**Kick-off: servo motor with gearbox for level machine axes**

An operator of automatic production lines needs a geared servo motor for its turntables, rollers and level transfer axes. It repairs its drives in its own workshop. Wearing parts must therefore be standard sizes, and a failed motor must come off without draining oil. We expect 300 drives a year, at a factory cost under €7,000.

**Output**
- 1,180 N m at standstill, 3,420 N m for seconds, and 369°/s, both ways. The motor gives 4 kW continuously.
- No axis hangs a weight on the drive.
- At most 12 arcmin of play with the motor held.
- Some machines put a chain wheel on the shaft: 29 kN downward at the middle of the shaft end. The output bearings must last 20,000 hours under it at full speed.

**Space and mass**
- 1,100 mm long and 600 mm high at most. The aisle allows 600 mm along the output shaft, coupling included.
- At most 280 kg with oil, for the workshop hoist.

**Fixed interfaces**
- Bed: four M24 bolts, 240 x 300 mm apart; output axis 310 mm above it.
- Output shaft end: 70 m6 x 140 mm, 20 mm key, M20 in its end.
- Both side faces take the operator's flanges: 155 mm pilot, eight M12 on a 215 mm circle.
- Driven shaft: a flange with three fitted 17 mm holes on a 210 mm circle. It is set in line, but tilts slightly under load.
- Motors in the operator's stores: 130 mm pilot, four M12 on a 215 mm circle, shaft 32 x 60 mm.
- Existing cabinet amplifier: 400 V three-phase, resolver input, thermistor trip.

**Surroundings**
- Halls up to 40 °C, with fine dust that clogs air passages. Electrical parts to IP65.

We are a gear and machine works. We have no gear grinder, and there is money for casting patterns but not for permanent moulds.

## Design

**From 2,000 rpm to 369° a second**

The aisle decides the layout. A motor of this power with its sensor is about 460 mm long. In line with the 140 mm shaft end it would use up the whole 600 mm before there is any gearbox. So the motor lies across the output shaft, and the gearbox turns the corner.

I buy a frameless motor kit: 38 N m at standstill, 110 N m for seconds, 2,000 rpm, 4 kW. Winding our own would need tooling that 300 a year can't pay for. The speed allows a ratio of at most 12,000/369 = 32.5. At 96% efficiency the torque needs at least 1,180/(38 x 0.96) = 32.3. That window is narrow.

A single worm stage would be the cheapest corner. At about 80% efficiency it gives 38 x 32.45 x 0.8 = 986 N m, which is too little. A bevel pair with one helical pair would save a shaft. Split evenly, though, each stage is 5.7 : 1, and the bevel wheel has 80 teeth of module 4.5. That is 360 mm across, so it would reach into the bed below its shaft. I take three stages, helical, spiral bevel, helical: 61/24 x 39/14 x 55/12 = 32.45. The output is 38 x 32.45 x 0.96 = 1,184 N m, 3,420 N m at peak, and 369°/s.

The final pair works hardest. At 1,180 N m the tooth force is 1,180/0.1125 = 10.5 kN, on a face of 66 mm. Flank pressure is about 190 x 2.4 x √(10,500/(66 x 49) x 1.22) = 900 MPa. Tempered steel would pit, so all gears are case-hardened 16MnCr5. Without a gear grinder I lap each pair together after hardening. That serves the price, but the operator must replace gears in pairs. The bevel teeth are milled with a ball cutter, which needs no special gear machine.

Play follows from the tooth thinning. The final mesh gives 0.20/112.5 rad, or 6.1 arcmin. The bevel adds 2.1 and the first stage 0.5, seen at the output: 8.7 arcmin in all.

**29 kN outside the box**

The chain load acts 240 mm from the housing's middle. The two 33216 taper roller bearings have their load centres about 75 mm either side of it. The front one therefore carries 29 x 315/150 = 61 kN. With a rating of 250 kN it lasts (250/61)^(10/3) million turns, about 29,000 hours at top speed. The tooth force is mainly horizontal and adds less than 1 kN.

Bending in the 80 mm seat is 29,000 x 165/50,300 = 95 MPa, reversed at every turn. The pressed-on bearing ring raises that about 2.5 times, to 240 MPa, against roughly 350 MPa that this steel endures at this size. The shaft is tempered 42CrMo4 with ground 2 mm fillets at its most loaded shoulders. The bearings stand face to face, so the bores run straight through and shims behind circlips set them from outside. Back to back they would stand wider, but would need shoulders inside the casting.

The housing is sand-cast grey iron with 12 mm side walls. A welded one would save the pattern, but at 300 a year it costs more labour each time. All three axes are bored in one holding. Raised pads on both sides carry the 155 mm pilot and the M12 holes. The bevel and output wheels enter through an end opening 144 mm wide and 281 mm high, which clears the 229 mm output wheel. Two steel rails, 45 mm thick, lift the housing's 265 mm axis to 310 mm. They carry the M24 holes outside its walls, which keeps the mould simple. The one on the motor's side reaches 80 mm further out, as with two like rails the loose drive would tip toward the motor at about 8° of lean. The drain plug's head is 40 mm above it, so the oil needs a flat tray.

The bevel pinion, its two 32208 bearings and the first wheel form one unit in a turned carrier. Six holes in the wheel let a key reach the carrier's screws, so the unit comes out whole when its shim must change.

**Reaching the driven flange**

The connection must have no play and still allow tilt. A gear coupling has play and needs grease. I use eight 1 mm spring-steel discs, bolted alternately to our hub and to the driven flange. At peak each of three fitted bolts takes 3,420/(3 x 0.105) = 10.9 kN. The pack is 25.5 mm wide beside a bolt hole, so its mean tension there is 12,500/(25.5 x 8) = 61 MPa. One pack takes tilt but no parallel offset, so the machine must be shimmed into line.

The hub's key alone would see 3,420/0.035/(60 x 4.5) = 362 MPa at peak, close to yield for C45. The hub is therefore also shrunk on by 0.04 mm, and a cone ring drawn in by six M10 screws grips the shaft end.

**A motor that comes off dry**

A pinion on the motor shaft would be shortest, but every motor change would open the oil space. Instead the pinion has its own shaft in an adapter, with two 6208 bearings and a seal. A bought 170 N m bellows coupling joins it to the motor. Two side plugs give access to its clamp screws. Four M12 bolts then free the motor, and the oil stays in.

The adapter is cast in grey iron. Aluminium would save 10 kg, out beside a 50 kg motor, but its bearing seat would grow. Bored 0.02 mm tight when cold, at 90 °C it would gain 80 x 0.000011 x 70 = 0.06 mm on the steel rings and leave them 0.04 mm loose. By my estimate, the shaft's tilt at peak torque could then use the coupling's whole 0.2 mm of offset. Iron grows with the rings, so the seat is bored to their own size and doesn't squeeze them. That takes 0.04 x 72/40 = 0.07 mm off the offset and leaves about 0.13 mm.

Dust rules out a fan, so the motor sheds its heat through its frame, an aluminium extrusion bored for the stator. A 0.25 mm shrink fit holds the stack. With the frame at 100 °C and the stack at 110 °C, 0.30 - 0.18 = 0.12 mm of it is lost, and about as much remains. The shields are sand-cast. No axis carries a weight, so I leave out a brake.

The resolver sits on the rear shaft end under a milled cap, with a small board that leads its lines to the feedback socket. Power leads run through a bushed hole in the frame into the connection box, where a latched plug meets the socket. Earth has its own screw. No cable crosses a moving joint.

**Building and repairing it**

Rails go on first, then the bevel pinion unit. The bevel wheel and output wheel come in through the end opening, and their shafts are pressed through them from the side. Bearings, shims and circlips follow from both sides, then cover and input plate. The adapter turns as it slides in, because its helical pinion winds into mesh. The finished motor follows, and the coupling half is last. About 9 litres of oil stand at the upper side plug, high enough to wet the output bearings and both seal lips.

**Against the memo**

- Speed: met, 369°/s. Torque: not shown yet, as 1,184 and 3,420 N m rest on a guessed 96% efficiency, and the peak needs 3,420/(110 x 32.45) = 95.8%. Efficiency is to be tested before release; if it falls short, a stronger motor kit must go in. Also to be tested is the bellows coupling hot and at peak torque, where by estimate the shaft's tilt uses 0.13 of its 0.2 mm of offset and leaves 0.07 mm for errors in the motor's seat. At full speed 4 kW leaves only about 600 N m continuously.
- Play: 8.7 arcmin calculated; to be tested after lapping.
- Output bearings: met, about 29,000 hours against 20,000.
- Size: met, 998 of 1,100 mm long, 528 of 600 mm along the shaft from coupling bolts to rail ends, 516 of 600 mm high to the lifting eye.
- Mass: to be weighed. By estimate the gearbox with its rails, the adapter, the motor and the coupling half make 175 + 20 + 50 + 14 = 259 kg; 8 kg of oil makes that 267 of the 280 kg allowed. The weight acts about 110 mm inside the wider rail's edge and 250 mm up, so loose on the floor the drive tips toward the motor at about 23° of lean. Until that angle has been checked, it stays on the hoist until bolted.
- Bed, shaft end, side faces and stores' motors: met, made to the given sizes. The driven flange's holes fit, but our own three bolts and nuts reach 19 mm into it between those holes, so it must be notched there. Coupling tilt is to be tested.
- Motor change without draining: met.
- Level axes: met. The gears run back freely, so the drive must never be used on a lift.
- Amplifier: met for 400 V, resolver and thermistor. Its current isn't given; the motor draws 13.1 A, and 40 A for seconds.
- IP65: to be tested. O-rings, a lip seal and gaskets close the motor. The gearbox's breather has a plain 2 mm cross hole, which the dust can clog; one with a filter must replace it.
- Heat at 40 °C without a fan: to be tested.
- Standard wearing parts: met for bearings and seals; missed for the gears, which are ours and change in pairs, and for the coupling discs. Will the operator take both from our stock as spares?
- Cost: not costed; to be worked out against €7,000 before release. The bought motor kit, sand castings, lapped gears and plain bar rails serve it.

**Next**

1. Test the gearbox's efficiency, and the coupling in its adapter, hot and at peak torque. Release waits for both.
2. Ask the operator whether its bed is clear for 85/2 + 80 = 123 mm beyond the bolts on the motor's side. If it isn't, a plain rail fits in the wider one's place, and the drive must stay on the hoist until bolted. Check the tipping angle and weigh the drive with its oil. Release waits for this too.
3. Get the operator's answer on spares. Release waits for this as well, since the memo demands standard wearing parts.
4. Ask the operator whether its driven flange has those notches and its amplifier gives that current, also before release.
5. Choose a breather with a filter and work out the cost, before release too.

design.py (build123d, millimetres) builds the pieces and their assembly, and ends with product, the parts list, where each made piece names the folder of its shop programs. Its other words: bodies: what moves as one, the first standing still; joins: how the copies of a body hold; joints: a tree, each at 0 in the pose drawn; couples: gears, screws, belts and cables; cables: drawn only; order: each copy with the way it comes from, and how far; show: about six seconds of the product at work; stands: false if it is held, hung or bolted down; mounted: what a wall, door or bench holds; part_of: the larger machine; yearly: how many are made in a year; spec: the ratings, loads, sizes and flows of such a product; drives: what moves each axis; tolerances: datums, sizes and fits that matter, by piece. Part 1 of 3:

FILE: design.py
"""Servo motor with a three-stage helical bevel gearbox, on foot rails, with half a disc coupling on its output shaft."""

import functools
import math
from collections import namedtuple

from build123d import *


# ---------------------------------------------------------------- gear train
Helical = namedtuple("Helical", "module teeth helix shift thinning start end")  # start and end lie along the piece's axis
Bevel = namedtuple("Bevel", "teeth mate shift hand")
PRESSURE_ANGLE, ROOT_FILLET = 20, 0.4  # the fillet's height in modules
ROOT_CURVE = [(1, 1), (0.9, 0.45), (0.75, 0.16), (0.5, -0.01), (0.17, -0.02)]  # as the hob leaves it: shares of half a space and of that height
INPUT_PINION = Helical(2.5, 24, 20, 0, 0.09, -70.5, -36.5)
FIRST_WHEEL = Helical(2.5, 61, -20, 0, 0.07, 188, 218)
FINAL_PINION = Helical(4, 12, 12, 0.45, 0.11, -70, 28)
OUTPUT_WHEEL = Helical(4, 55, -12, -0.45, 0.09, -56, 10)
BEVEL_PINION, BEVEL_WHEEL = Bevel(14, 39, 0.33, 1), Bevel(39, 14, -0.33, -1)
BEVEL_MODULE, BEVEL_FACE, BEVEL_SPIRAL, BEVEL_PRESSURE, BEVEL_THINNING = 4.5, 26, 25, 22.5, 0.12  # at the heel, across the teeth
BEVEL_CROWN = 0.015  # each flank falls away by so much at toe and heel, so that the teeth bear in their middle
BEVEL_ADDENDUM, BEVEL_DEDENDUM, BEVEL_FILLET = 0.85, 1.1, 0.37  # in modules
BEVEL_REACH = BEVEL_MODULE * math.hypot(BEVEL_PINION.teeth, BEVEL_WHEEL.teeth) / 2
RATIO = FIRST_WHEEL.teeth / INPUT_PINION.teeth * BEVEL_WHEEL.teeth / BEVEL_PINION.teeth * OUTPUT_WHEEL.teeth / FINAL_PINION.teeth
MOTOR_TORQUE, MOTOR_PEAK, MOTOR_RPM, EFFICIENCY = 38, 110, 2000, 0.96
TORQUE, PEAK = [math.floor(torque * RATIO * EFFICIENCY / 10) * 10 for torque in (MOTOR_TORQUE, MOTOR_PEAK)]


def pitch_radius(gear):
    return gear.module * gear.teeth / 2 / math.cos(math.radians(gear.helix))


def tip_diameter(gear):
    return 2 * (pitch_radius(gear) + gear.module * (1 + gear.shift))


# ---------------------------------------------------------------- axes
RAIL_H, AXIS_HEIGHT, HOUSING_H = 45, 265, 410
OUT_Z, TOP_Z = RAIL_H + AXIS_HEIGHT, RAIL_H + HOUSING_H
MID_Z = OUT_Z - pitch_radius(OUTPUT_WHEEL) - pitch_radius(FINAL_PINION)
MOTOR_Z = MID_Z + pitch_radius(FIRST_WHEEL) + pitch_radius(INPUT_PINION)
HUB_CLOCK = 5

# ---------------------------------------------------------------- fits and standard parts
SEAT, PRESS, SHRINK, TIGHT = 0.01, 0.02, 0.04, 0.06  # interference on the diameter: ball bearings, roller bearings, keyed hubs and the output bearings (n6), the two slow wheels
SLIP, EASY = 0.04, 0.1  # play of pilots, off the male diameter
STOCK, LIGHT_STOCK, DRAFT, GASKET = 3, 2, 1, 0.5  # machining stock on iron, and on aluminium and the access plugs' pad
LEAN = math.tan(math.radians(DRAFT))
PITCH = {3: 0.5, 4: 0.7, 5: 0.8, 6: 1, 8: 1.25, 10: 1.5, 12: 1.75, 16: 2, 20: 2.5}
CAP_HEAD = {3: (5.5, 2.5), 4: (7, 3), 5: (8.5, 4), 6: (10, 5), 8: (13, 6), 10: (16, 8), 12: (18, 10), 20: (30, 17)}  # ISO 4762: head, key
SUNK_HEAD = 2.24  # ISO 10642, in diameters
CLEARANCE = {3: 3.4, 4: 4.5, 5: 5.5, 6: 6.6, 8: 9, 10: 11, 12: 13.5, 20: 22}
Key = namedtuple("Key", "width height length in_shaft in_hub shaft at")  # DIN 6885 A; at: its middle along the shaft
KEY_EDGE = 0.5  # the keys' chamfer, and the radius in their seats
HUB_KEY = Key(20, 12, 80, 7.5, 4.9, 70, -216)
WHEEL_KEY = Key(22, 14, 63, 9, 5.4, 85, -23.5)
BEVEL_KEY = Key(12, 8, 32, 5, 3.3, 42, 46)
FIRST_KEY = Key(10, 8, 32, 5, 3.3, 35, 194)
PINION_KEY = Key(8, 7, 25, 4, 3.3, 30, -53.5)
STUB_KEY = Key(10, 8, 25, 5, 3.3, 32, 55)
MOTOR_KEY = Key(10, 8, 50, 5, 3.3, 32, -30)
ROTOR_KEY = Key(14, 9, 56, 5.5, 3.8, 50, 169)
Taper = namedtuple("Taper", "bore outer width cone cup corner roller count angle lean apex middle")
OUT_BEARING = Taper(80, 140, 46, 46, 35, 2.5, 14.1, 21, 16, 14.2, -197.7, 226.2)  # 33216, C 250 kN: 29,000 hours at top speed under the rated radial load
MID_BEARING = Taper(40, 90, 25.25, 23, 20, 1.5, 11.8, 15, 13.13, 11.13, -152.2, 168.4)  # 30308
PINION_BEARING = Taper(40, 80, 24.75, 23, 19, 1.5, 9.4, 17, 13.86, 12, -128.7, 144.4)  # 32208
OUT_BORE, MID_BORE, PINION_BORE = [bearing.outer - PRESS for bearing in (OUT_BEARING, MID_BEARING, PINION_BEARING)]  # M7 seats for the cups
Ball = namedtuple("Ball", "bore outer width ball count")
B6208, B6206 = Ball(40, 80, 18, 12, 9), Ball(30, 62, 16, 9.5, 9)
Circlip = namedtuple("Circlip", "thick groove slot lug back hole gap")
CLIP_140, CLIP_90, CLIP_80 = Circlip(4, 144, 4.15, 12, 11.2, 4, 16), Circlip(3, 93.5, 3.15, 8.6, 7.6, 3.5, 11), Circlip(2.5, 83.5, 2.65, 8.5, 7, 3, 10)  # DIN 472
CLIP_40, CLIP_30 = Circlip(1.75, 37.5, 1.85, 6, 4.4, 2.5, 5.6), Circlip(1.5, 28.6, 1.6, 5, 3.5, 2, 4.2)  # DIN 471
PLUG_D, PLUG_PITCH, PLUG_SEAT, PLUG_SINK, PLUG_RING, PLUG_DRILLED = 12, 1.5, 21, 4.5, 1.5, 31  # DIN 908 M12 x 1.5 on a copper ring
CENTRE_D = 6.7  # DIN 332
SHIM, DOWEL_D, DOWEL_L, DOWEL_REAMED, DOWEL_DRILLED = 1, 8, 24, 13, 15

# ---------------------------------------------------------------- housing
SIDE_Y, PAD_Y, WALL, BELLY_Z = 106, 118, 12, 51
END_X, FRONT_X, INPUT_X, FLANGE_X, CORNER = -138, 216, 224, 185, 14
PAD_HALF, PAD_CORNER, PAD_SLOPE, PAD_BLEND, MID_BOSS_D = 116, 38, 35, 5, 112
PILOT_D, PILOT_H = 155, 12  # pilot for an output flange, and the seal's seat
FACE_CIRCLE, FACE_HOLES, FACE_TAP = 215, 8, 18  # M12 holes for that flange
THREAD_PLUG_L, THREAD_PLUG_D, THREAD_PLUG_T = 8, 15, 1  # plastic plugs close them until a flange is fitted
ROOM_X, BOSS_Y, OUT_CONE_Y, MID_CONE_Y = (-114, 196), 72, 64, 70  # gear chamber, bearing bosses and the backs of the inner rings
OPENING_HALF, OPENING_Z, INPUT_OPENING_D = 72, (136, 417), 180
CARRIER_BOSS_X, CARRIER_BOSS_D, CARRIER_D, CARRIER_CIRCLE, RIB = (112, 166), 136, 98, 116, 14
INPUT_HALF = [(0, 59), (64, 60), (123, 119), (123, 408), (106, 425), (0, 427)]  # (y, z) of input flange and plate
INPUT_OUTLINE = INPUT_HALF + [(-y, z) for y, z in INPUT_HALF[-2:0:-1]]
PLATE_SCREWS = [(s * y, z) for s in (1, -1) for y, z in ((35, 74), (86, 112), (105, 175), (105, 246), (105, 318), (105, 385), (38, 410))]
PLATE_DOWELS = [(105, 350), (-105, 210)]
DOWEL_SLOT, DOWEL_LINE = 10, math.degrees(math.atan2(PLATE_DOWELS[0][1] - PLATE_DOWELS[1][1], PLATE_DOWELS[0][0] - PLATE_DOWELS[1][0]))  # the first dowel locates the plate; the second, in a slot, only clocks it
COVER_HALF, COVER_Z, COVER_T, COVER_EDGE, COVER_COLUMN = 104, (112, 441), 8, 12, 89
COVER_ROWS = [COVER_Z[0] + COVER_EDGE + k * (COVER_Z[1] - COVER_Z[0] - 2 * COVER_EDGE) / 4 for k in range(5)]
COVER_SCREWS = [(s * COVER_COLUMN, z) for s in (1, -1) for z in COVER_ROWS] + [(y, z) for y in (-30, 30) for z in COVER_ROWS[::4]]
RAIL_X, RAIL_W, RAIL_L, RAIL_CORNER, RAIL_EDGE, SOLE_W = (-70, 170), 85, 360, 5, 2, 74
RAIL_REACH = 80  # the rail on the motor's side is so much wider, against tipping while the drive is loose
FOOT_HOLE, FOOT_Y, RAIL_SCREW_Y, RAIL_SINK_D, RAIL_SINK = 26, 150, 78, 33, 22  # holes for M24
LOW_PLUG, LEVEL_PLUG = (77, -SIDE_Y, 174), (206, -INPUT_HALF[2][0], 282)  # the oil stands at the upper one, over the output bearings' lowest rollers and both seals' lips
SUMP_PLUG = (50, SIDE_Y, 68)  # its hole begins at the floor, and empties the sump
SIDE_PLUGS = [LOW_PLUG, LEVEL_PLUG, SUMP_PLUG, *[(x, -y, z) for x, y, z in (LOW_PLUG, LEVEL_PLUG)]]  # the far side has the same two, so that the level can be tried from either side
EYE_X, EYE_Z, EYE_SEAT, BREATHER_AT = 181, TOP_Z - 1, 40, (120, 60)
OUT_CUP_Y, MID_CUP_Y = OUT_CONE_Y + OUT_BEARING.width, MID_CONE_Y + MID_BEARING.width
OUT_CLIP_Y, MID_CLIP_Y = OUT_CUP_Y + SHIM, MID_CUP_Y + SHIM
TAP_DEPTH = {"cover": 14, "plate": 17, "carrier": 17, "rail": 31, "eye": 30, "plug": 20, "adapter": 23, "frame": 17, "resolver": 13, "motor shaft": 28, "box": 11, "small": 9, "motor eye": 15, "socket": 7.2}

# ---------------------------------------------------------------- input plate and adapter
PLATE_T, PLATE_EDGE, PLATE_BOSS_H, PLATE_BOSS_D, PLATE_SEAT_D, PLATE_SINK_D, PLATE_SINK = 32, 8, 4, 136, 250, 17.5, 11.5
PLATE_POCKETS, PLATE_POCKET_W, PLATE_POCKET_DEPTH = [(108, 222), (350, 394)], 108, 18
DRAIN_AT, DRAIN_SEAT, DRAIN_SPOT = (-22, 94), PLATE_T + 2, 24
PLATE_X = INPUT_X + GASKET
ADAPTER_X = PLATE_X + PLATE_T
ADAPTER_L, ADAPTER_FLANGE_D, ADAPTER_FLANGE_T, BARREL_D, ADAPTER_RIB, GUSSET_L = 133, 245, 13, 166, 48, 18
ADAPTER_HALF, ADAPTER_CORNER, ADAPTER_PLATE_T = 99, 26, 15
NOSE_D, NOSE_L, CHAMBER_D, ADAPTER_BOSS_END = 100, 35, 142, 38
ADAPTER_BEARINGS, END_FLOAT = (-25, 15), 0.2  # where each begins, and the pair's play between circlip and shoulder
ADAPTER_SEAT = B6208.outer  # JS7, as iron grows with the rings; circlip and shoulder hold them
O_RING_AT, O_RING_CORD, O_GROOVE_D, O_GROOVE_W = -9, 2.5, 96, 3.4
BOLT_SEAT_FROM, BOLT_SEAT_TOOL, BOLT_SEAT_SINK = 63.5, 16, 1.5
MOTOR_CIRCLE, MOTOR_PILOT_D, MOTOR_PILOT_H = 215, 130, 4
MOTOR_BOLTS = [(x * MOTOR_CIRCLE / 2 * math.sqrt(0.5), y * MOTOR_CIRCLE / 2 * math.sqrt(0.5)) for x, y in ((1, 1), (-1, 1), (-1, -1), (1, -1))]
COUPLING_AT, COUPLING_D, COUPLING_L, COUPLING_HUB, CLAMP_W, SLIT = 40, 82, 72, 26, 20, 1.5  # a bellows takes up the two shafts' offset, tilt and growth
BELLOWS_D, BELLOWS_WALL, BELLOWS_FOLDS = (62, 80), 0.6, 4
CLAMP_X, CLAMP_SEAT, CLAMP_Z, CLAMP_SINK_D = -27, 14, (CLAMP_W / 2, COUPLING_L - CLAMP_W / 2), 17
ACCESS, ACCESS_D, ACCESS_BOSS, ACCESS_SEAT, ACCESS_DRILLED = [(-CLAMP_X, COUPLING_AT + z) for z in CLAMP_Z], 20, 27, 97, 45  # in line with the clamp screws

# ---------------------------------------------------------------- motor, measured from its flange face
MOTOR_X = ADAPTER_X + ADAPTER_L
MOTOR_HALF, FLANGE_T, FLANGE_CORNER, FRAME_END = 96, 18, 24, 365
NOTCH, NOTCH_R, GROOVES, GROOVE_W, GROOVE_DEPTH = 62, 12, (46, 54), 4, 2
STATOR_D, STATOR_BORE, STACK, WINDING_HEAD, AIR_GAP, SLOTS, POLES = 165, 100, (69, 269), 30, 1, 36, 6
STATOR_FIT = 0.25  # shrunk in with the frame at 150 C; 0.12 is left with the frame at 100 C and the stack at 110 C, and holds 4,900 N m
FRAME_BORE, SPIGOT_H, FRONT_BEARING, REAR_BEARING, FRONT_HUB_END = 160, 7, 12, 352, 38
SPIGOT_RING_D, SPIGOT_CORD, SPIGOT_RING_AT, SPIGOT_GROOVE_W = 162, 2, 3.4, 2.8  # O-rings of the end shields
WAVE_H, WAVE_BITE = 2.8, 0.3  # the wave spring's room, and by how much it is drawn higher
TIE_SIDE = [(x * 80, y * 54) for x in (1, -1) for y in (1, -1)]
TIE_TOP = [(y, x) for x, y in TIE_SIDE]
TIE_SINK_D, TIE_SINK, TIE_BOSS_H, TIE_SPOT = 11, 7, 8, 1.5
REAR_T, REAR_BOSS_D, REAR_BOSS_END, REAR_PILOT_END, REAR_HUB_L = 12, 120, 28, 31, 15  # from the frame's end
RESOLVER_D, RESOLVER_L, RESOLVER_GAP_D, RESOLVER_BORE, RESOLVER_CIRCLE = 52, 17, 31, 17, 60
RESOLVER_PROUD, RESOLVER_WASHER_T = 0.3, 1.5  # it stands out of its seat, so that the three clamps bear on it
RESOLVER_FLOOR = REAR_PILOT_END + RESOLVER_PROUD - RESOLVER_L
RESOLVER_END = FRAME_END + RESOLVER_FLOOR + RESOLVER_L
CAP_AT, CAP_L, CAP_D, CAP_BORE, CAP_FLANGE_T, CAP_FLOOR, CAP_CIRCLE = FRAME_END + REAR_BOSS_END + GASKET, 68, 101, 84, 4, 5, 108
CAP_RIB, CAP_BLEND, CAP_EDGE = 11, 8.5, 0.5  # four ribs carry its screws
CAP_SINK_D, CAP_SEAT = 8, 32
SIGNAL_AT, SIGNAL_FLAT, SIGNAL_FLAT_W, SIGNAL_SCREW, SIGNAL_HOLE, SIGNAL_DROP = 20, 48, 22, 12, 11, 20.5
SIGNAL_FLANGE, SIGNAL_TAP, SIGNAL_DRILLED = (31, 20, 3), 5.5, 6.2  # the screws' holes end in the wall
BOARD_D, BOARD_T, BOARD_CIRCLE, STANDOFF, BOARD_PLUGS, PLUG_H = 78, 1.6, 68, 10, ((0, 18), (-6, -14)), 6  # it lies ahead of the socket, so the cap comes off without pinching its lead
RESOLVER_LEAD, BOARD_SLOT, KEY_HOLE = (-21, 0), 7, 4.3  # a slot for the resolver's lead; it and two holes let a key reach the clamps
BOX_AT, BOX_L, BOX_W, BOX_H, BOX_CORNER = 302, 70, 72, 61.5, 6
BOX_POCKET, BOX_POCKET_R, BOX_SINK_D, BOX_SINK = (58, 42), 8.5, 9.5, 20.5
BOX_SCREWS, LID_SCREWS = [[(x * along, y * 29) for x in (1, -1) for y in (1, -1)] for along in (10, 21)]
LID_T, LID_SINK_D = 4, 9.2  # under the lid lie the winding's plug and the earth screw; countersinks for ISO 10642 M4
POWER_Z, POWER_HOLE, POWER_D, POWER_L, POWER_FLANGE_T, SOCKET_DRILLED = -38, 36, 54, 49, 4, 8.5
POWER_FLANGE = (62, 46, 4)
POWER_SCREWS = [(x * 26.5, y * 16) for x in (1, -1) for y in (1, -1)]
LEAD_HOLE_AT, LEAD_HOLE_D, BUSH_BORE, BUSH_FLANGE_D, BUSH_FLANGE_T = 313, 28, 25, 35, 1.5  # behind the winding head, and wide enough for the winding's plug
EARTH_AT, EARTH_SPOT_D, EARTH_SPOT, EARTH_WASHER_T = 279, 10, 0.3, 0.8  # a bare seat for the earth lead
MOTOR_EYE, MOTOR_EYE_TURN = (-84.5, 258), 50

# ---------------------------------------------------------------- shafts and hub, measured from the housing's middle
SHAFT_D, SHAFT_END, SHAFT_L, WHEEL_HUB, SHAFT_TAP = 70, -310, 140, (-58, 12), 42  # shaft end 70 m6 x 140 with M20 DIN 332
HUB_FLANGE_D, HUB_FLANGE, HUB_BARREL_D, HUB_NOTCH_R, HUB_NOTCH_AT = 242, (-298, -278), 104, 32, 115
BOLT_CIRCLE, BOLT_D, RING_CIRCLE = 210, 16, 124
BOLT_L, FIT_D, FIT_L = 65, 17, 38  # DIN 609 fitted bolts, 10.9, at 250 N m on class 10 nuts; the k6 shank fills reamed holes through hub and pack
SET_SCREW_D, SET_SCREW_L = 10, 12  # bears on the key
RING_D, RING_FLANGE, RING_BOSS_D = 158, (-304, -292), 103
RING_CONE, RING_CONE_L, RING_DRAW = (88, 84), 30, 2  # six screws at 45 N m draw the cone in, and have so much way left
FORCING_HOLES = 3  # M10 in the hub, between the ring's screws, which are moved there to push the cone out
DISC_HOLE, DISC_T, DISCS, DISC_WASHER_D, DISC_WASHER_T, SLEEVE_D, SLEEVE_L = 161, 1, 8, 36, 9, 30, 14  # with a like half bolted on, the shaft ends stand 2 apart
PACK_BACK = HUB_FLANGE[0] - DISC_WASHER_T
PACK_FRONT = PACK_BACK - DISCS * DISC_T
COLLAR_D, SHOULDER_R = 96, 2  # the output shaft's collar, and the ground fillets at its loaded shoulders
BEVEL_HUB = (FINAL_PINION.end, 64)
PINION_BACK, FIRST_HUB, FIRST_SEAT_END, PINION_END, NUT_D, NUT_PITCH = 92, 170, 214, 227, 30, 1.5
CARRIER_FLANGE_D, CARRIER_FLANGE_T, CARRIER_SHIM = 134, 10, 0.5
WEB_HOLE = 15  # the carrier's screws pass through the first wheel, so the pinion goes in and out as one set unit
CARRIER_SEAT = CARRIER_BOSS_X[1] + CARRIER_SHIM
CUP_BACKS = (PINION_BACK + PINION_BEARING.width, FIRST_HUB - PINION_BEARING.width)
PRELOAD_SPACER = (PINION_BACK + PINION_BEARING.cone, FIRST_HUB - PINION_BEARING.cone)

UP, DOWN = (Align.CENTER, Align.CENTER, Align.MIN), (Align.CENTER, Align.CENTER, Align.MAX)


# ================================================================ drawing aids
def along_x(x, z, y=0, way=1):
    return Location(Plane((x, y, z), x_dir=(0, 1, 0), z_dir=(way, 0, 0)))


def along_y(y, z, x=0, way=1):
    return Location(Plane((x, y, z), x_dir=(1, 0, 0), z_dir=(0, way, 0)))


def up(z, x=0, y=0):
    return Location((x, y, z))


def down(z, x=0, y=0):
    return Location((x, y, z), (180, 0, 0))


def on_circle(diameter, count, first=0):
    return [(diameter / 2 * math.cos(a), diameter / 2 * math.sin(a)) for a in (math.radians(first + 360 * k / count) for k in range(count))]


def stepped(start, *steps, edge=1.0, bore=False):
    """A turned outline of (diameter, z) from steps (diameter, end); every outer corner is chamfered."""
    side, points = -1 if bore else 1, []
    for k, (d, end) in enumerate(steps):
        drops = [side * (d - steps[n][0]) / 2 if 0 <= n < len(steps) else 2 * edge for n in (k - 1, k + 1)]
        first, last = [min(edge, math.floor(drop * 6) / 10) if drop > 0.45 else 0 for drop in drops]
        points += [(d - 2 * side * first, start), (d, start + first)] if first else [(d, start)]
        points += [(d, end - last), (d - 2 * side * last, end)] if last else [(d, end)]
        start = end
    return points


def half_section(outside, inside=None):
    """The sketch that is revolved about Z, between two outlines of (diameter, z)."""
    inside = inside or [(0, outside[0][1]), (0, outside[-1][1])]
    with BuildSketch(Plane.XZ) as sketch:
        Polygon(*[(d / 2, z) for d, z in outside + inside[::-1]], align=None)
    return sketch.sketch


def rounded(points, radius, plane=Plane.XY, grow=0):
    """A polygon with round corners, grown by grow."""
    with BuildSketch(plane) as sketch:
        Polygon(*points, align=None)
        if grow:
            offset(amount=grow, kind=Kind.INTERSECTION)
        if radius:
            fillet([v for v in sketch.vertices() if abs(v.X) > 1e-6 and abs(v.Y) > 1e-6], radius)
    return sketch.sketch


def cut_square(half, corner):
    return [(x * a, y * b) for x, y in ((1, 1), (-1, 1), (-1, -1), (1, -1)) for a, b in ((half, half - corner), (half - corner, half))[:: x * y]]


def core_size(d, pitch=None):
    """The stock tap drill for a thread."""
    return round((d - (pitch or PITCH[d])) * 10 + 0.01) / 10


@functools.cache
def tapped(d, depth, pitch=None, drilled=None):
    """A tapped hole down from z = 0: the thread, the core hole three pitches deeper, and the drill's point."""
    core, floor = core_size(d, pitch), drilled or depth + 3 * (pitch or PITCH[d])
    with BuildPart() as hole:
        revolve(half_section([(0, -floor - core / 2 * math.tan(math.radians(20))), (core, -floor), (core, -depth), (d, -depth), (d, 0)], [(0, 0)]), Axis.Z)
    return hole.part


def sunk(d, length, sink_d, sink):
    """A counterbored hole down from z = 0."""
    with BuildPart() as hole:
        Cylinder(d / 2, length, align=DOWN)
        Cylinder(sink_d / 2, sink, align=DOWN)
    return hole.part


def turned(outside, inside=None):
    with BuildPart() as part:
        revolve(half_section(outside, inside), Axis.Z)
    return part.part


def key_plane(key):
    return Plane((key.shaft / 2 - key.in_shaft, 0, key.at), x_dir=(0, 0, 1), z_dir=(1, 0, 0))


def key_seat(key):
    with BuildPart() as seat:
        with BuildSketch(key_plane(key)):
            SlotOverall(key.length, key.width)
        extrude(amount=key.height)
        fillet(seat.faces().sort_by(Axis.X)[0].edges(), KEY_EDGE)
    return seat.part


def keyway(key):
    with BuildPart() as way:
        Box(key.shaft / 2 + key.in_hub, key.width, 800, align=(Align.MIN, Align.CENTER, Align.CENTER))
        fillet(way.edges().filter_by(Axis.Z), KEY_EDGE)
    return way.part


def drafted_slab(low, high, reach, plane):
    """The room between low and high along the plane's Y, which narrows by the draft toward reach on both sides along its X."""
    with BuildPart() as slab:
        with BuildSketch(plane):
            Polygon((reach, low), (reach, high), (0, high + reach * LEAN), (-reach, high), (-reach, low), (0, low - reach * LEAN), align=None)
        extrude(amount=500, both=True)
    return slab.part


# ================================================================ teeth
def involute(base, radius):
    angle = math.acos(min(base / radius, 1))
    return math.tan(angle) - angle


def twist(gear, z):
    """Degrees by which the teeth have wound on at z."""
    return math.degrees((z - gear.start) * math.tan(math.radians(gear.helix)) / pitch_radius(gear))


def helical_gaps(gear):
    """The tooth spaces of a helical gear as one ring; a tooth stands on +X at the gear's start."""
    pitch, slope = pitch_radius(gear), math.tan(math.radians(PRESSURE_ANGLE))
    base = pitch * math.cos(math.atan(slope / math.cos(math.radians(gear.helix))))
    root, top = pitch - gear.module * (1.25 - gear.shift), tip_diameter(gear) / 2 + 0.3
    half = (math.pi / 2 + 2 * gear.shift * slope) / gear.teeth - gear.thinning / 2 / pitch + involute(base, pitch)
    foot = max(base, root + ROOT_FILLET * gear.module)
    flank = [(r, half - involute(base, r)) for r in (foot + (top - foot) * (k / 5) ** 1.5 for k in range(6))]
    space = math.pi / gear.teeth - flank[0][1]  # half a space at the flanks' feet
    gap = [(root + (foot - root) * rise, math.pi / gear.teeth + side * across * space) for side in (-1, 1) for across, rise in ROOT_CURVE[::-side]]
    start, end = gear.start - 0.5, gear.end + 0.5
    with BuildSketch(Plane.XY.offset(start)) as ring:
        Circle(top + 3)
        with BuildLine():
            for k in range(gear.teeth):
                middle = 2 * math.pi * k / gear.teeth + math.radians(twist(gear, start))
                rising, falling = [[(r * math.cos(middle + side * a), r * math.sin(middle + side * a)) for r, a in flank] for side in (-1, 1)]
                floor = [(r * math.cos(middle + a), r * math.sin(middle + a)) for r, a in gap]
                Spline(*rising)
                Line(rising[-1], falling[-1])
                Spline(*falling[::-1])
                Spline(*floor)
        make_face(mode=Mode.SUBTRACT)
    return Solid.extrude_linear_with_rotation(ring.sketch.face(), (0, 0, start), (0, 0, end - start), twist(gear, end) - twist(gear, start))


def bevel_cone(gear):
    return math.atan2(gear.teeth, gear.mate)


def bevel_point(gear, reach, height):
    """(diameter, z) at reach from the apex, and height over the pitch cone."""
    cone = bevel_cone(gear)
    return 2 * (reach * math.sin(cone) + height * math.cos(cone)), reach * math.cos(cone) - height * math.sin(cone)


def bevel_tips(gear):
    """The tip cone at the toe and at the heel."""
    return [bevel_point(gear, r, BEVEL_MODULE * (BEVEL_ADDENDUM + gear.shift) * r / BEVEL_REACH) for r in (BEVEL_REACH - BEVEL_FACE, BEVEL_REACH)]


def bevel_plane(gear, reach):
    """The plane across a tooth space at reach from the apex; its Y points out of the pitch cone."""
    cone = bevel_cone(gear)
    turn = gear.hand * math.tan(math.radians(BEVEL_SPIRAL)) * math.log(reach / (BEVEL_REACH - BEVEL_FACE / 2)) / math.sin(cone)
    line = Vector(math.sin(cone) * math.cos(turn), math.sin(cone) * math.sin(turn), math.cos(cone))
    return Plane(line * reach, x_dir=(math.sin(turn), -math.cos(turn), 0), z_dir=line)


def bevel_flank(gear):
    """One flank of a tooth space at the heel as (across, height), from its fillet to beyond the tip, and the root's height."""
    pitch, angle = BEVEL_REACH * math.tan(bevel_cone(gear)), math.radians(BEVEL_PRESSURE)
    base, root = pitch * math.cos(angle), -BEVEL_MODULE * (BEVEL_DEDENDUM - gear.shift)
    half = (BEVEL_MODULE * (math.pi / 2 - 2 * gear.shift * math.tan(angle)) + BEVEL_THINNING) / 2 / pitch - involute(base, pitch)
    foot, top = pitch + root + BEVEL_MODULE * BEVEL_FILLET, pitch + BEVEL_MODULE * (BEVEL_ADDENDUM + gear.shift) + 1.5
    radii = [foot + (top - foot) * k / 6 for k in range(7)]
    return [(r * math.sin(half + involute(base, r)), r * math.cos(half + involute(base, r)) - pitch) for r in radii], root


def bevel_crown(reach):
    return BEVEL_CROWN * (2 * (BEVEL_REACH - reach) / BEVEL_FACE - 1) ** 2


def bevel_gap(gear):
    """One spiral tooth space, with a fully round root, lofted from beyond the toe to beyond the heel."""
    flank, root = bevel_flank(gear)
    with BuildPart() as gap:
        for k in range(6):
            reach = BEVEL_REACH - BEVEL_FACE - 5 + k * (BEVEL_FACE + 8) / 5
            size = reach / BEVEL_REACH
            with BuildSketch(bevel_plane(gear, reach)):
                with BuildLine():
                    right, left = [[(side * (x * size + bevel_crown(reach)), y * size) for x, y in flank] for side in (1, -1)]
                    Spline(*right)
                    Line(right[-1], left[-1])
                    Spline(*left[::-1])
                    ThreePointArc(left[0], (0, root * size), right[0])
                make_face()
        loft()
    return gap.part


def meshed(teeth, toward, phase, near):
    """The turn next to near at which a gear, whose mate lies at the angle toward, meets that mate's phase with a tooth in a space."""
    first, step = toward + (180 - phase) / teeth, 360 / teeth
    return first + step * round((near - first) / step)


ROTOR_TURN = -90  # the clamp screws face their plugs
PINION_TURN = meshed(FIRST_WHEEL.teeth, 90, (ROTOR_TURN + 90 + twist(INPUT_PINION, FIRST_WHEEL.start - ADAPTER_X)) * INPUT_PINION.teeth, 90)
MID_TURN = meshed(BEVEL_WHEEL.teeth, 0, PINION_TURN * BEVEL_PINION.teeth, 36)
OUT_TURN = meshed(OUTPUT_WHEEL.teeth, 90 - twist(OUTPUT_WHEEL, 0), (MID_TURN + 90 + twist(FINAL_PINION, 0)) * FINAL_PINION.teeth, HUB_CLOCK)


# ================================================================ housing
def in_side(plug, depth):
    """A place so deep under a side face, whose Z points outward."""
    x, y, z = plug
    way = math.copysign(1, y)
    return along_y(y - way * depth, z, x, way)


FACE_SEATS = [along_y(way * PAD_Y, OUT_Z + z, x, way) for way in (-1, 1) for x, z in on_circle(FACE_CIRCLE, FACE_HOLES, 180 / FACE_HOLES)]


def housing_outside():
    """The raw casting's outer body; the mould parts at y = 0."""
    left, sole = END_X - STOCK, RAIL_H - STOCK
    outline = [(left, BELLY_Z + CORNER + STOCK), (END_X + CORNER, BELLY_Z), (FRONT_X - 9, BELLY_Z), (FRONT_X, BELLY_Z + 11),
               (FRONT_X, TOP_Z - CORNER), (FRONT_X - 12, TOP_Z), (END_X + CORNER, TOP_Z), (left, TOP_Z - CORNER - STOCK)]
    rise = PAD_Y + STOCK - SIDE_Y + 2
    spread = (PAD_Y - SIDE_Y + 2) * math.tan(math.radians(PAD_SLOPE))
    with BuildPart() as body:
        extrude(rounded(outline, 6, Plane.XZ, SIDE_Y * LEAN), SIDE_Y, taper=DRAFT)
        fillet(body.faces().sort_by(Axis.Y)[0].edges(), 3)
        for x in RAIL_X:
            extrude(rounded([(x - SOLE_W / 2, sole), (x + SOLE_W / 2, sole), (x + SOLE_W / 2, BELLY_Z + 12), (x - SOLE_W / 2, BELLY_Z + 12)], 2.5, Plane.XZ, SIDE_Y * LEAN), SIDE_Y, taper=DRAFT)
        pad = Plane.XZ.offset(SIDE_Y - 2)
        extrude(rounded([(x, OUT_Z + z) for x, z in cut_square(PAD_HALF, PAD_CORNER)], 18, pad, spread), rise, taper=PAD_SLOPE)
        with BuildSketch(pad):
            with Locations((0, MID_Z + 30)):
                SlotCenterToCenter(60, MID_BOSS_D + 2 * spread, rotation=90)
        extrude(amount=rise, taper=PAD_SLOPE)
        side = body.faces().filter_by(Plane.XZ).filter_by_position(Axis.Y, -SIDE_Y - 0.1, 0.1 - SIDE_Y).sort_by(SortBy.AREA)[-1]
        fillet(side.inner_wires().edges(), PAD_BLEND)
        with BuildSketch(Plane.XZ.offset(PAD_Y + PILOT_H + STOCK)):
            with Locations((0, OUT_Z)):
                Circle(PILOT_D / 2 + STOCK)
        extrude(amount=-PILOT_H - STOCK, taper=-DRAFT)
        mirror(about=Plane.XZ)
        with BuildPart():
            extrude(rounded(INPUT_OUTLINE, 4, Plane.YZ.offset(FLANGE_X - 10)), 70)
            add(drafted_slab(FLANGE_X, INPUT_X + STOCK, INPUT_HALF[2][0] + 1, Plane(x_dir=(0, -1, 0), z_dir=(0, 0, 1), origin=(0, 0, 0))), mode=Mode.INTERSECT)
    return body.part


def housing_openings():
    """The end opening, the input opening and the four raw bores; each runs on outside as a print of the core."""
    low, high = OPENING_Z
    ridge = OPENING_HALF * LEAN
    with BuildPart() as ends:
        outline = [(0, low - ridge), (OPENING_HALF, low), (OPENING_HALF, high), (0, high + ridge), (-OPENING_HALF, high), (-OPENING_HALF, low)]
        extrude(rounded(outline, 14, Plane.YZ.offset(ROOM_X[0] + 5)), -90)
        with BuildSketch(Plane.YZ.offset(ROOM_X[1] - 12)):
            with Locations((0, (MID_Z + OUT_Z) / 2)):
                SlotCenterToCenter(OUT_Z - MID_Z, INPUT_OPENING_D, rotation=90)
        extrude(amount=100)
        add(drafted_slab(END_X - 45, INPUT_X + 45, 100, Plane(x_dir=(0, -1, 0), z_dir=(0, 0, 1), origin=(0, 0, 0))), mode=Mode.INTERSECT)
        for z, bearing in ((OUT_Z, OUT_BEARING), (MID_Z, MID_BEARING)):
            with Locations(*[along_y(way * (BOSS_Y - 4), z, way=way) for way in (1, -1)]):
                Cone(bearing.outer / 2 - STOCK, bearing.outer / 2 - STOCK - 2.5, 100, align=UP)
    return ends.part


def housing_room():
    """The gear chamber, less its bosses and ribs."""
    inner, floor, roof, (left, right) = SIDE_Y - WALL, BELLY_Z + WALL, TOP_Z - WALL, ROOM_X
    with BuildPart() as room:
        extrude(rounded([(left, floor), (right, floor), (right, roof), (left, roof)], 16, Plane.XZ), inner, both=True, taper=DRAFT)
        fillet(room.faces().sort_by(Axis.Y)[0].edges() + room.faces().sort_by(Axis.Y)[-1].edges(), 5)
        for z, foot, top in ((OUT_Z, 122, 84), (MID_Z, 70, 57)):  # bearing bosses
            with Locations(*[along_y(way * (inner + 1), z, way=-way) for way in (1, -1)]):
                Cone(foot, top, inner + 1 - BOSS_Y, align=UP, mode=Mode.SUBTRACT)
        start, end = CARRIER_BOSS_X
        with Locations(along_x(start, MID_Z)):  # the bevel pinion's boss, on three ribs
            Cylinder(CARRIER_BOSS_D / 2, end + STOCK - start, align=UP, mode=Mode.SUBTRACT)
        with Locations(((start + end) / 2, 0, MID_Z)):
            Box(end - start - 8, 2 * SIDE_Y, RIB, mode=Mode.SUBTRACT)
            Box(end - start - 8, RIB, MID_Z - BELLY_Z, align=DOWN, mode=Mode.SUBTRACT)
        with Locations(along_x(start - 1, MID_Z)):
            Cylinder(CARRIER_D / 2 - STOCK - 1, end - start + STOCK + 2, align=UP)
        with Locations(*[(x, y, floor - 2) for x in RAIL_X for y in (RAIL_SCREW_Y, -RAIL_SCREW_Y)]):
            Cone(24, 18, 31, align=UP, mode=Mode.SUBTRACT)
        with Locations(down(roof + 2, EYE_X)):
            Cone(24, 18, 33, align=UP, mode=Mode.SUBTRACT)
        with Locations(*[in_side(plug, WALL - 1) * Rot(180, 0, 0) for plug in SIDE_PLUGS if abs(plug[1]) == SIDE_Y]):
            Cone(19, 14, 9, align=UP, mode=Mode.SUBTRACT)
    return room.part


def make_housing():
    with BuildPart() as housing:
        add(housing_outside())
        add(housing_room(), mode=Mode.SUBTRACT)
        add(housing_openings(), mode=Mode.SUBTRACT)
        for face in (along_x(END_X, OUT_Z, way=-1), along_x(INPUT_X, OUT_Z), down(RAIL_H)):  # milled faces
            with Locations(face):
                Box(700, 700, 20, align=UP, mode=Mode.SUBTRACT)
        for way in (1, -1):
            top = PAD_Y + PILOT_H
            with Locations(along_y(0, OUT_Z, way=way)):
                add(turned([(PILOT_D + 20, PAD_Y + 0.5), (PILOT_D + 20, top + 10)], [(PILOT_D, PAD_Y + 0.5), (PILOT_D, top - 0.5), (PILOT_D - 1, top), (0, top), (0, top + 10)]), mode=Mode.SUBTRACT)
            with BuildSketch(Plane(along_y(way * PAD_Y, OUT_Z, way=way))):
                Rectangle(300, 440)
                Circle(PILOT_D / 2, mode=Mode.SUBTRACT)
            extrude(amount=10, mode=Mode.SUBTRACT)
            for z, d, clip, clip_y, mouth in ((OUT_Z, OUT_BORE, CLIP_140, OUT_CLIP_Y, top), (MID_Z, MID_BORE, CLIP_90, MID_CLIP_Y, PAD_Y)):
                bore = [(d, BOSS_Y - 2), (d, clip_y + clip.thick - clip.slot), (clip.groove, clip_y + clip.thick - clip.slot), (clip.groove, clip_y + clip.thick), (d, clip_y + clip.thick), (d, mouth - 1), (d + 4, mouth + 1)]
                with Locations(along_y(0, z, way=way)):
                    add(turned(bore), mode=Mode.SUBTRACT)
        with Locations(*FACE_SEATS):
            add(tapped(12, FACE_TAP), mode=Mode.SUBTRACT)
        start, end = CARRIER_BOSS_X
        with Locations(along_x(0, MID_Z)):
            add(turned([(CARRIER_D, start - 1), (CARRIER_D, end - 1), (CARRIER_D + 2, end), (CARRIER_BOSS_D + 4, end), (CARRIER_BOSS_D + 4, end + STOCK + 1)]), mode=Mode.SUBTRACT)
        with Locations(*[along_x(end, MID_Z + z, y) for y, z in on_circle(CARRIER_CIRCLE, 6)]):
            add(tapped(8, TAP_DEPTH["carrier"]), mode=Mode.SUBTRACT)
        with Locations(*[along_x(INPUT_X, z, y) for y, z in PLATE_SCREWS]):
            add(tapped(10, TAP_DEPTH["plate"]), mode=Mode.SUBTRACT)
        with Locations(*[along_x(INPUT_X, z, y) for y, z in PLATE_DOWELS]):
            add(tapped(DOWEL_D, DOWEL_REAMED, 0.2, DOWEL_DRILLED), mode=Mode.SUBTRACT)
        with Locations(*[along_x(END_X, z, y, -1) for y, z in COVER_SCREWS]):
            add(tapped(8, TAP_DEPTH["cover"]), mode=Mode.SUBTRACT)
        with Locations(*[down(RAIL_H, x, y) for x in RAIL_X for y in (RAIL_SCREW_Y, -RAIL_SCREW_Y)]):
            add(tapped(20, TAP_DEPTH["rail"]), mode=Mode.SUBTRACT)
        with Locations((EYE_X, 0, EYE_Z)):
            Cylinder(EYE_SEAT / 2, 5, align=UP, mode=Mode.SUBTRACT)
            add(tapped(16, TAP_DEPTH["eye"]), mode=Mode.SUBTRACT)
        with Locations(up(EYE_Z, *BREATHER_AT), *[in_side(plug, PLUG_SINK) for plug in SIDE_PLUGS]):
            Cylinder(PLUG_SEAT / 2, PLUG_SINK + 1, align=UP, mode=Mode.SUBTRACT)
            add(tapped(PLUG_D, TAP_DEPTH["plug"], PLUG_PITCH, PLUG_DRILLED), mode=Mode.SUBTRACT)
    return housing.part


def rail_outline(reach):
    return [(RAIL_W / 2 + reach, RAIL_L / 2), (-RAIL_W / 2, RAIL_L / 2), (-RAIL_W / 2, -RAIL_L / 2), (RAIL_W / 2 + reach, -RAIL_L / 2)]


def make_foot_rail(reach=0):
    with BuildPart() as rail:
        extrude(rounded(rail_outline(reach), RAIL_CORNER), RAIL_H)
        chamfer(rail.faces().sort_by(Axis.Z)[-1].edges(), RAIL_EDGE)
        with Locations((0, FOOT_Y), (0, -FOOT_Y)):
            Cylinder(FOOT_HOLE / 2, RAIL_H, align=UP, mode=Mode.SUBTRACT)
        with Locations(down(0, 0, RAIL_SCREW_Y), down(0, 0, -RAIL_SCREW_Y)):
            add(sunk(CLEARANCE[20], RAIL_H, RAIL_SINK_D, RAIL_SINK), mode=Mode.SUBTRACT)
    return rail.part


def make_wide_rail():
    return make_foot_rail(RAIL_REACH)


def cover_sketch(window=False):
    low, high = COVER_Z
    with BuildSketch() as sketch:
        with Locations((0, (low + high) / 2 - OUT_Z)):
            RectangleRounded(2 * COVER_HALF, high - low, 6)
        with Locations(*[(y, z - OUT_Z) for y, z in COVER_SCREWS]):
            Circle(CLEARANCE[8] / 2, mode=Mode.SUBTRACT)
        if window:
            with Locations((0, sum(OPENING_Z) / 2 - OUT_Z)):
                RectangleRounded(2 * OPENING_HALF + 2, OPENING_Z[1] - OPENING_Z[0] + 2, 15, mode=Mode.SUBTRACT)
    return sketch.sketch


COUNTERSINK_D = 18.2  # for ISO 10642 M8


def make_end_cover():
    with BuildPart() as cover:
        extrude(cover_sketch(), COVER_T)
        with Locations(*[(y, z - OUT_Z, COVER_T) for y, z in COVER_SCREWS]):
            CounterSinkHole(CLEARANCE[8] / 2, COUNTERSINK_D / 2, counter_sink_angle=90)
    return cover.part


def make_cover_gasket():
    with BuildPart() as gasket:
        extrude(cover_sketch(window=True), GASKET)
    return gasket.part


# ================================================================ input plate: its origin is on the motor's axis
def on_plate(points):
    return [(y, z - MOTOR_Z) for y, z in points]


def plate_casting():
    parting, top, flat = PLATE_T - PLATE_EDGE, PLATE_T + PLATE_BOSS_H, PLATE_T - 1
    with BuildPart() as plate:
        edge = rounded(on_plate(INPUT_OUTLINE), 0, Plane.XY.offset(parting))
        extrude(edge, top - parting, taper=45)
        with BuildPart(mode=Mode.INTERSECT):
            Box(500, 500, flat, align=UP)
            for centre, d in (((0, MOTOR_Z), PLATE_SEAT_D - 8), ((0, MID_Z), PLATE_BOSS_D), (DRAIN_AT, PLUG_SEAT - 1)):
                with Locations((centre[0], centre[1] - MOTOR_Z, flat - 1)):
                    Cone(d / 2 + 2, d / 2, top - flat + 2, align=UP)
        extrude(edge, -parting - STOCK, taper=DRAFT + 0.5)
        for low, high in PLATE_POCKETS:
            with BuildSketch(Plane.XY.offset(-STOCK)):
                with Locations((0, (low + high) / 2 - MOTOR_Z)):
                    RectangleRounded(PLATE_POCKET_W, high - low, 18)
            extrude(amount=PLATE_POCKET_DEPTH + STOCK, taper=10, mode=Mode.SUBTRACT)
        raw = NOSE_D - 2 * STOCK
        revolve(half_section([(raw, -STOCK), (raw - 2, parting), (raw - 1, top)]), Axis.Z, mode=Mode.SUBTRACT)
    return plate.part


def make_input_plate():
    with BuildPart() as plate:
        add(plate_casting())
        Box(500, 500, 10, align=DOWN, mode=Mode.SUBTRACT)
        revolve(half_section([(NOSE_D, 0), (NOSE_D, PLATE_T - 1.5), (NOSE_D + 3, PLATE_T), (PLATE_SEAT_D, PLATE_T), (PLATE_SEAT_D, PLATE_T + 10)]), Axis.Z, mode=Mode.SUBTRACT)
        with Locations(*[(x, y, PLATE_T) for x, y in MOTOR_BOLTS]):
            add(tapped(12, TAP_DEPTH["adapter"]), mode=Mode.SUBTRACT)
        with Locations(*[(x, y, PLATE_T + 1) for x, y in on_plate(PLATE_SCREWS)]):
            add(sunk(CLEARANCE[10], PLATE_T + 1, PLATE_SINK_D, PLATE_SINK + 1), mode=Mode.SUBTRACT)
        with Locations(*[down(0, x, y) for x, y in on_plate(PLATE_DOWELS)]):
            add(tapped(DOWEL_D, DOWEL_REAMED, 0.2, DOWEL_DRILLED), mode=Mode.SUBTRACT)
        with BuildSketch():
            with Locations(on_plate(PLATE_DOWELS)[1]):
                SlotOverall(DOWEL_SLOT, DOWEL_D, rotation=DOWEL_LINE)
        extrude(amount=DOWEL_REAMED, mode=Mode.SUBTRACT)
        with Locations((*on_plate([DRAIN_AT])[0], DRAIN_SEAT)):
            Cylinder(DRAIN_SPOT / 2, 5, align=UP, mode=Mode.SUBTRACT)
            add(tapped(PLUG_D, TAP_DEPTH["plug"], PLUG_PITCH, DRAIN_SEAT + 1), mode=Mode.SUBTRACT)
    return plate.part


def make_plate_gasket():
    with BuildPart() as gasket:
        with BuildSketch():
            add(rounded(on_plate(INPUT_OUTLINE), 4, grow=-1))
            with Locations((0, (MID_Z + OUT_Z) / 2 - MOTOR_Z)):
                SlotCenterToCenter(OUT_Z - MID_Z, INPUT_OPENING_D + 2, rotation=90, mode=Mode.SUBTRACT)
            for points, d in ((PLATE_SCREWS, CLEARANCE[10]), (PLATE_DOWELS, DOWEL_D + 0.5)):
                with Locations(*on_plate(points)):
                    Circle(d / 2, mode=Mode.SUBTRACT)
        extrude(amount=GASKET)
    return gasket.part


# ================================================================ shafts and wheels: (outside, bore) outlines along Z
def sleeve(bore, outer, start, end, edge=0.5):
    return stepped(start, (outer, end), edge=edge), stepped(start, (bore, end), edge=edge, bore=True)


OUT_SHAFT = stepped(SHAFT_END, (SHAFT_D + PRESS, SHAFT_END + SHAFT_L), (OUT_BEARING.bore, -OUT_CUP_Y), (OUT_BEARING.bore + SHRINK, -OUT_CONE_Y), (COLLAR_D, WHEEL_HUB[0]),
                    (WHEEL_KEY.shaft + TIGHT, WHEEL_HUB[1] - 1), (OUT_BEARING.bore + SHRINK, OUT_CUP_Y))
OUT_FILLETS = {SHAFT_END + SHAFT_L: SHOULDER_R, -OUT_CONE_Y: SHOULDER_R, WHEEL_HUB[0]: SHOULDER_R, WHEEL_HUB[1] - 1: SHOULDER_R / 2}
OUT_WHEEL = stepped(WHEEL_HUB[0], (126, OUTPUT_WHEEL.start), (tip_diameter(OUTPUT_WHEEL), OUTPUT_WHEEL.end), (126, WHEEL_HUB[1])), stepped(WHEEL_HUB[0], (WHEEL_KEY.shaft, WHEEL_HUB[1]), edge=SHOULDER_R + 0.5, bore=True)
OUT_SPACER = sleeve(OUT_BEARING.bore + 0.2, 92, WHEEL_HUB[1], OUT_CONE_Y)
MID_END = MID_CUP_Y - 1
MID_SHAFT = stepped(-MID_END, (MID_BEARING.bore + PRESS, FINAL_PINION.start), (tip_diameter(FINAL_PINION), FINAL_PINION.end), (BEVEL_KEY.shaft + TIGHT, BEVEL_HUB[1] - 0.5), (MID_BEARING.bore + PRESS, MID_END))
MID_SPACER = sleeve(MID_BEARING.bore + 0.2, 54, BEVEL_HUB[1], MID_CONE_Y)
WHEEL_TOE, WHEEL_HEEL = bevel_tips(BEVEL_WHEEL)
WHEEL_BACK = bevel_point(BEVEL_WHEEL, BEVEL_REACH, -15)
BEVEL_BLANK = ([WHEEL_TOE, WHEEL_HEEL, WHEEL_BACK, (76, WHEEL_BACK[1]), (68, WHEEL_BACK[1] + 4), (68, BEVEL_HUB[1] - 1), (66, BEVEL_HUB[1])],
               [(WHEEL_TOE[0] - 1, WHEEL_TOE[1]), (WHEEL_TOE[0] - 6, BEVEL_HUB[0]), *stepped(BEVEL_HUB[0], (BEVEL_KEY.shaft, BEVEL_HUB[1]), bore=True)])
PINION_ROOT = bevel_point(BEVEL_PINION, BEVEL_REACH, -5)
PINION_SHAFT = [*bevel_tips(BEVEL_PINION), PINION_ROOT, (PINION_ROOT[0], PINION_BACK), (PINION_BEARING.bore + PRESS, PINION_BACK),
                *stepped(PINION_BACK, (PINION_BEARING.bore + PRESS, FIRST_HUB - 2), (FIRST_KEY.shaft + SHRINK, FIRST_SEAT_END), (NUT_D, PINION_END))[2:]]
THREAD_RELIEF = (NUT_D - 2.3, FIRST_SEAT_END, FIRST_SEAT_END + 3.5)
PINION_SPACER = sleeve(PINION_BEARING.bore + 0.2, 48, *PRELOAD_SPACER)
CARRIER_START, CARRIER_END = PINION_BACK + 5, CARRIER_SEAT + CARRIER_FLANGE_T
CARRIER = (stepped(CARRIER_START, (CARRIER_D - SLIP, CARRIER_SEAT), (CARRIER_FLANGE_D, CARRIER_END)),
           stepped(CARRIER_START, (PINION_BORE, CUP_BACKS[0]), (69, CUP_BACKS[1]), (PINION_BORE, CARRIER_END), edge=0.6, bore=True))
FIRST_BLANK = stepped(FIRST_HUB, (54, FIRST_WHEEL.start), (tip_diameter(FIRST_WHEEL), FIRST_WHEEL.end)), stepped(FIRST_HUB, (FIRST_KEY.shaft, FIRST_WHEEL.end), edge=0.6, bore=True)
INPUT_BLANK = sleeve(PINION_KEY.shaft, tip_diameter(INPUT_PINION), INPUT_PINION.start, INPUT_PINION.end, 0.8)
STUB_END = ADAPTER_L - 62
ADAPTER_SHAFT = stepped(INPUT_PINION.start - 5, (PINION_KEY.shaft + SHRINK, INPUT_PINION.end), (B6208.bore + SEAT, ADAPTER_BEARINGS[0] + B6208.width), (49, ADAPTER_BEARINGS[1]), (B6208.bore + SEAT, COUPLING_AT), (STUB_KEY.shaft - SEAT, STUB_END))
PINION_GROOVE = (CLIP_30.groove, INPUT_PINION.start - CLIP_30.thick, INPUT_PINION.start - CLIP_30.thick + CLIP_30.slot)
MOTOR_GROOVE = (CLIP_40.groove, FRONT_BEARING - CLIP_40.thick, FRONT_BEARING - CLIP_40.thick + CLIP_40.slot)
MOTOR_SHAFT = stepped(-60, (MOTOR_KEY.shaft - SEAT, 0), (B6208.bore + SEAT, FRONT_BEARING + B6208.width), (48, STACK[0]), (ROTOR_KEY.shaft + SHRINK, STACK[1]), (58, STACK[1] + 8),
                      (38, REAR_BEARING), (B6206.bore + SEAT, REAR_BEARING + B6206.width + 1), (24, RESOLVER_END - RESOLVER_L), (RESOLVER_BORE - SEAT, RESOLVER_END - 0.5))


def grooved(floor, start, end, over=200):
    return turned([(over, start), (over, end)], [(floor, start), (floor, end)])


def centre_holes(outline, ends=(0, -1)):
    """The 60 degree centres on which a shaft is ground."""
    with BuildPart() as holes:
        with Locations(*[up(outline[end][1]) if end else down(outline[end][1]) for end in ends]):
            Cone(0, CENTRE_D / 2, CENTRE_D / 2 / math.tan(math.radians(30)), align=DOWN)
    return holes.part

def make_output_shaft():
    with BuildPart() as shaft:
        with BuildSketch(Plane.XZ) as section:
            add(Plane.XZ.to_local_coords(half_section(OUT_SHAFT)))
            for z, radius in OUT_FILLETS.items():
                fillet(section.vertices().filter_by_position(Axis.Y, z, z).sort_by(Axis.X)[0], radius)
        revolve(axis=Axis.Z)
        add([key_seat(HUB_KEY), key_seat(WHEEL_KEY), centre_holes(OUT_SHAFT, [-1])], mode=Mode.SUBTRACT)
        with Locations(down(SHAFT_END)):
            add(tapped(20, SHAFT_TAP), mode=Mode.SUBTRACT)
    return shaft.part


def keyed_gear(blank, gear, key):
    with BuildPart() as wheel:
        revolve(half_section(*blank), Axis.Z)
        add(keyway(key), mode=Mode.SUBTRACT)
        add(helical_gaps(gear), mode=Mode.SUBTRACT)
    return wheel.part


def make_output_wheel():
    return keyed_gear(OUT_WHEEL, OUTPUT_WHEEL, WHEEL_KEY)


WEB_HOLES = on_circle(CARRIER_CIRCLE, 6, -PINION_TURN)


def make_first_wheel():
    blank = keyed_gear(FIRST_BLANK, FIRST_WHEEL, FIRST_KEY)
    with BuildPart() as wheel:
        add(blank)
        with Locations(*[(x, y, FIRST_WHEEL.start) for x, y in WEB_HOLES]):
            Cylinder(WEB_HOLE / 2, FIRST_WHEEL.end - FIRST_WHEEL.start, align=UP, mode=Mode.SUBTRACT)
    return wheel.part


def make_input_pinion():
    return keyed_gear(INPUT_BLANK, INPUT_PINION, PINION_KEY)


def make_intermediate_shaft():
    with BuildPart() as shaft:
        revolve(half_section(MID_SHAFT), Axis.Z)
        add([key_seat(BEVEL_KEY), centre_holes(MID_SHAFT)], mode=Mode.SUBTRACT)
        add(helical_gaps(FINAL_PINION), mode=Mode.SUBTRACT)
    return shaft.part


def make_bevel_wheel():
    gap = bevel_gap(BEVEL_WHEEL)
    with BuildPart() as wheel:
        revolve(half_section(*BEVEL_BLANK), Axis.Z)
        add(keyway(BEVEL_KEY), mode=Mode.SUBTRACT)
        with PolarLocations(0, BEVEL_WHEEL.teeth):
            add(gap, mode=Mode.SUBTRACT)
    return wheel.part


def make_bevel_pinion_shaft():
    gap = bevel_gap(BEVEL_PINION)
    with BuildPart() as shaft:
        revolve(half_section(PINION_SHAFT), Axis.Z)
        add([key_seat(FIRST_KEY), grooved(*THREAD_RELIEF, NUT_D + 1), centre_holes(PINION_SHAFT)], mode=Mode.SUBTRACT)
        with PolarLocations(0, BEVEL_PINION.teeth):
            add(gap, mode=Mode.SUBTRACT)
    return shaft.part


def make_output_spacer():
    return turned(*OUT_SPACER)


def make_intermediate_spacer():
    return turned(*MID_SPACER)


def make_preload_spacer():
    return turned(*PINION_SPACER)


def make_pinion_carrier():
    with BuildPart() as carrier:
        revolve(half_section(*CARRIER), Axis.Z)
        with Locations(*[(x, y, CARRIER_SEAT) for x, y in on_circle(CARRIER_CIRCLE, 6)]):
            Cylinder(CLEARANCE[8] / 2, CARRIER_FLANGE_T, align=UP, mode=Mode.SUBTRACT)
    return carrier.part


def flat_ring(outer, inner, thick, holes, hole_d):
    with BuildPart() as ring:
        with BuildSketch():
            Circle(outer / 2)
            Circle(inner / 2, mode=Mode.SUBTRACT)
            with Locations(*holes):
                Circle(hole_d / 2, mode=Mode.SUBTRACT)
        extrude(amount=thick)
    return ring.part


def make_carrier_shim():
    return flat_ring(CARRIER_FLANGE_D, CARRIER_D + 2, CARRIER_SHIM, on_circle(CARRIER_CIRCLE, 6), CLEARANCE[8])


def make_adapter_shaft():
    with BuildPart() as shaft:
        revolve(half_section(ADAPTER_SHAFT), Axis.Z)
        add([key_seat(PINION_KEY), key_seat(STUB_KEY), grooved(*PINION_GROOVE, PINION_KEY.shaft + 0.1), centre_holes(ADAPTER_SHAFT)], mode=Mode.SUBTRACT)
    return shaft.part


def make_coupling():
    """Bought: a bellows between two slit and keyed clamping hubs."""
    (root, crest), pitch = BELLOWS_D, (COUPLING_L - 2 * COUPLING_HUB) / BELLOWS_FOLDS
    middles = [COUPLING_HUB + (k + 0.5) * pitch for k in range(BELLOWS_FOLDS)]

    def skin(wall):  # the folds are drawn square
        low, high, half = root - 2 * wall, crest - 2 * wall, (pitch + BELLOWS_WALL * 2) / 4 - wall
        return [(low, COUPLING_HUB), *[p for z in middles for p in ((low, z - half), (high, z - half), (high, z + half), (low, z + half))], (low, COUPLING_L - COUPLING_HUB)]

    with BuildPart() as coupling:
        revolve(half_section(*sleeve(MOTOR_KEY.shaft, COUPLING_D, 0, COUPLING_HUB, 1)), Axis.Z)
        add(keyway(MOTOR_KEY), mode=Mode.SUBTRACT)
        Box(COUPLING_D, SLIT, CLAMP_W, align=(Align.MAX, Align.CENTER, Align.MIN), mode=Mode.SUBTRACT)
        with Locations((0, 0, CLAMP_W)):
            Box(COUPLING_D, COUPLING_D + 2, SLIT, align=(Align.MAX, Align.CENTER, Align.MIN), mode=Mode.SUBTRACT)  # frees the clamp from the bellows
        with Locations(along_y(COUPLING_D / 2, CLAMP_Z[0], CLAMP_X)):
            add(sunk(CLEARANCE[10], COUPLING_D / 2, CLAMP_SINK_D, COUPLING_D / 2 - CLAMP_SEAT), mode=Mode.SUBTRACT)
            Cylinder(5, COUPLING_D, align=DOWN, mode=Mode.SUBTRACT)
        mirror(about=Plane.XY.offset(COUPLING_L / 2))
        revolve(half_section(skin(0), skin(BELLOWS_WALL)), Axis.Z)
    return coupling.part


def make_motor_shaft():
    with BuildPart() as shaft:
        revolve(half_section(MOTOR_SHAFT), Axis.Z)
        add([key_seat(MOTOR_KEY), key_seat(ROTOR_KEY), grooved(*MOTOR_GROOVE, B6208.bore + 0.1)], mode=Mode.SUBTRACT)
        with Locations(up(MOTOR_SHAFT[-1][1])):
            add(tapped(6, TAP_DEPTH["resolver"]), mode=Mode.SUBTRACT)
        with Locations(down(MOTOR_SHAFT[0][1])):
            add(tapped(12, TAP_DEPTH["motor shaft"]), mode=Mode.SUBTRACT)
    return shaft.part


# ================================================================ coupling half on the output shaft
def on_cone(z):
    return RING_CONE[0] + (RING_CONE[1] - RING_CONE[0]) * (z - RING_FLANGE[1]) / RING_CONE_L, z


HUB_BORE, HUB_FLOOR, CONE_END = SHAFT_D + PRESS - SHRINK, RING_FLANGE[1] + RING_DRAW, RING_FLANGE[1] + RING_CONE_L
RING_END = CONE_END - RING_DRAW
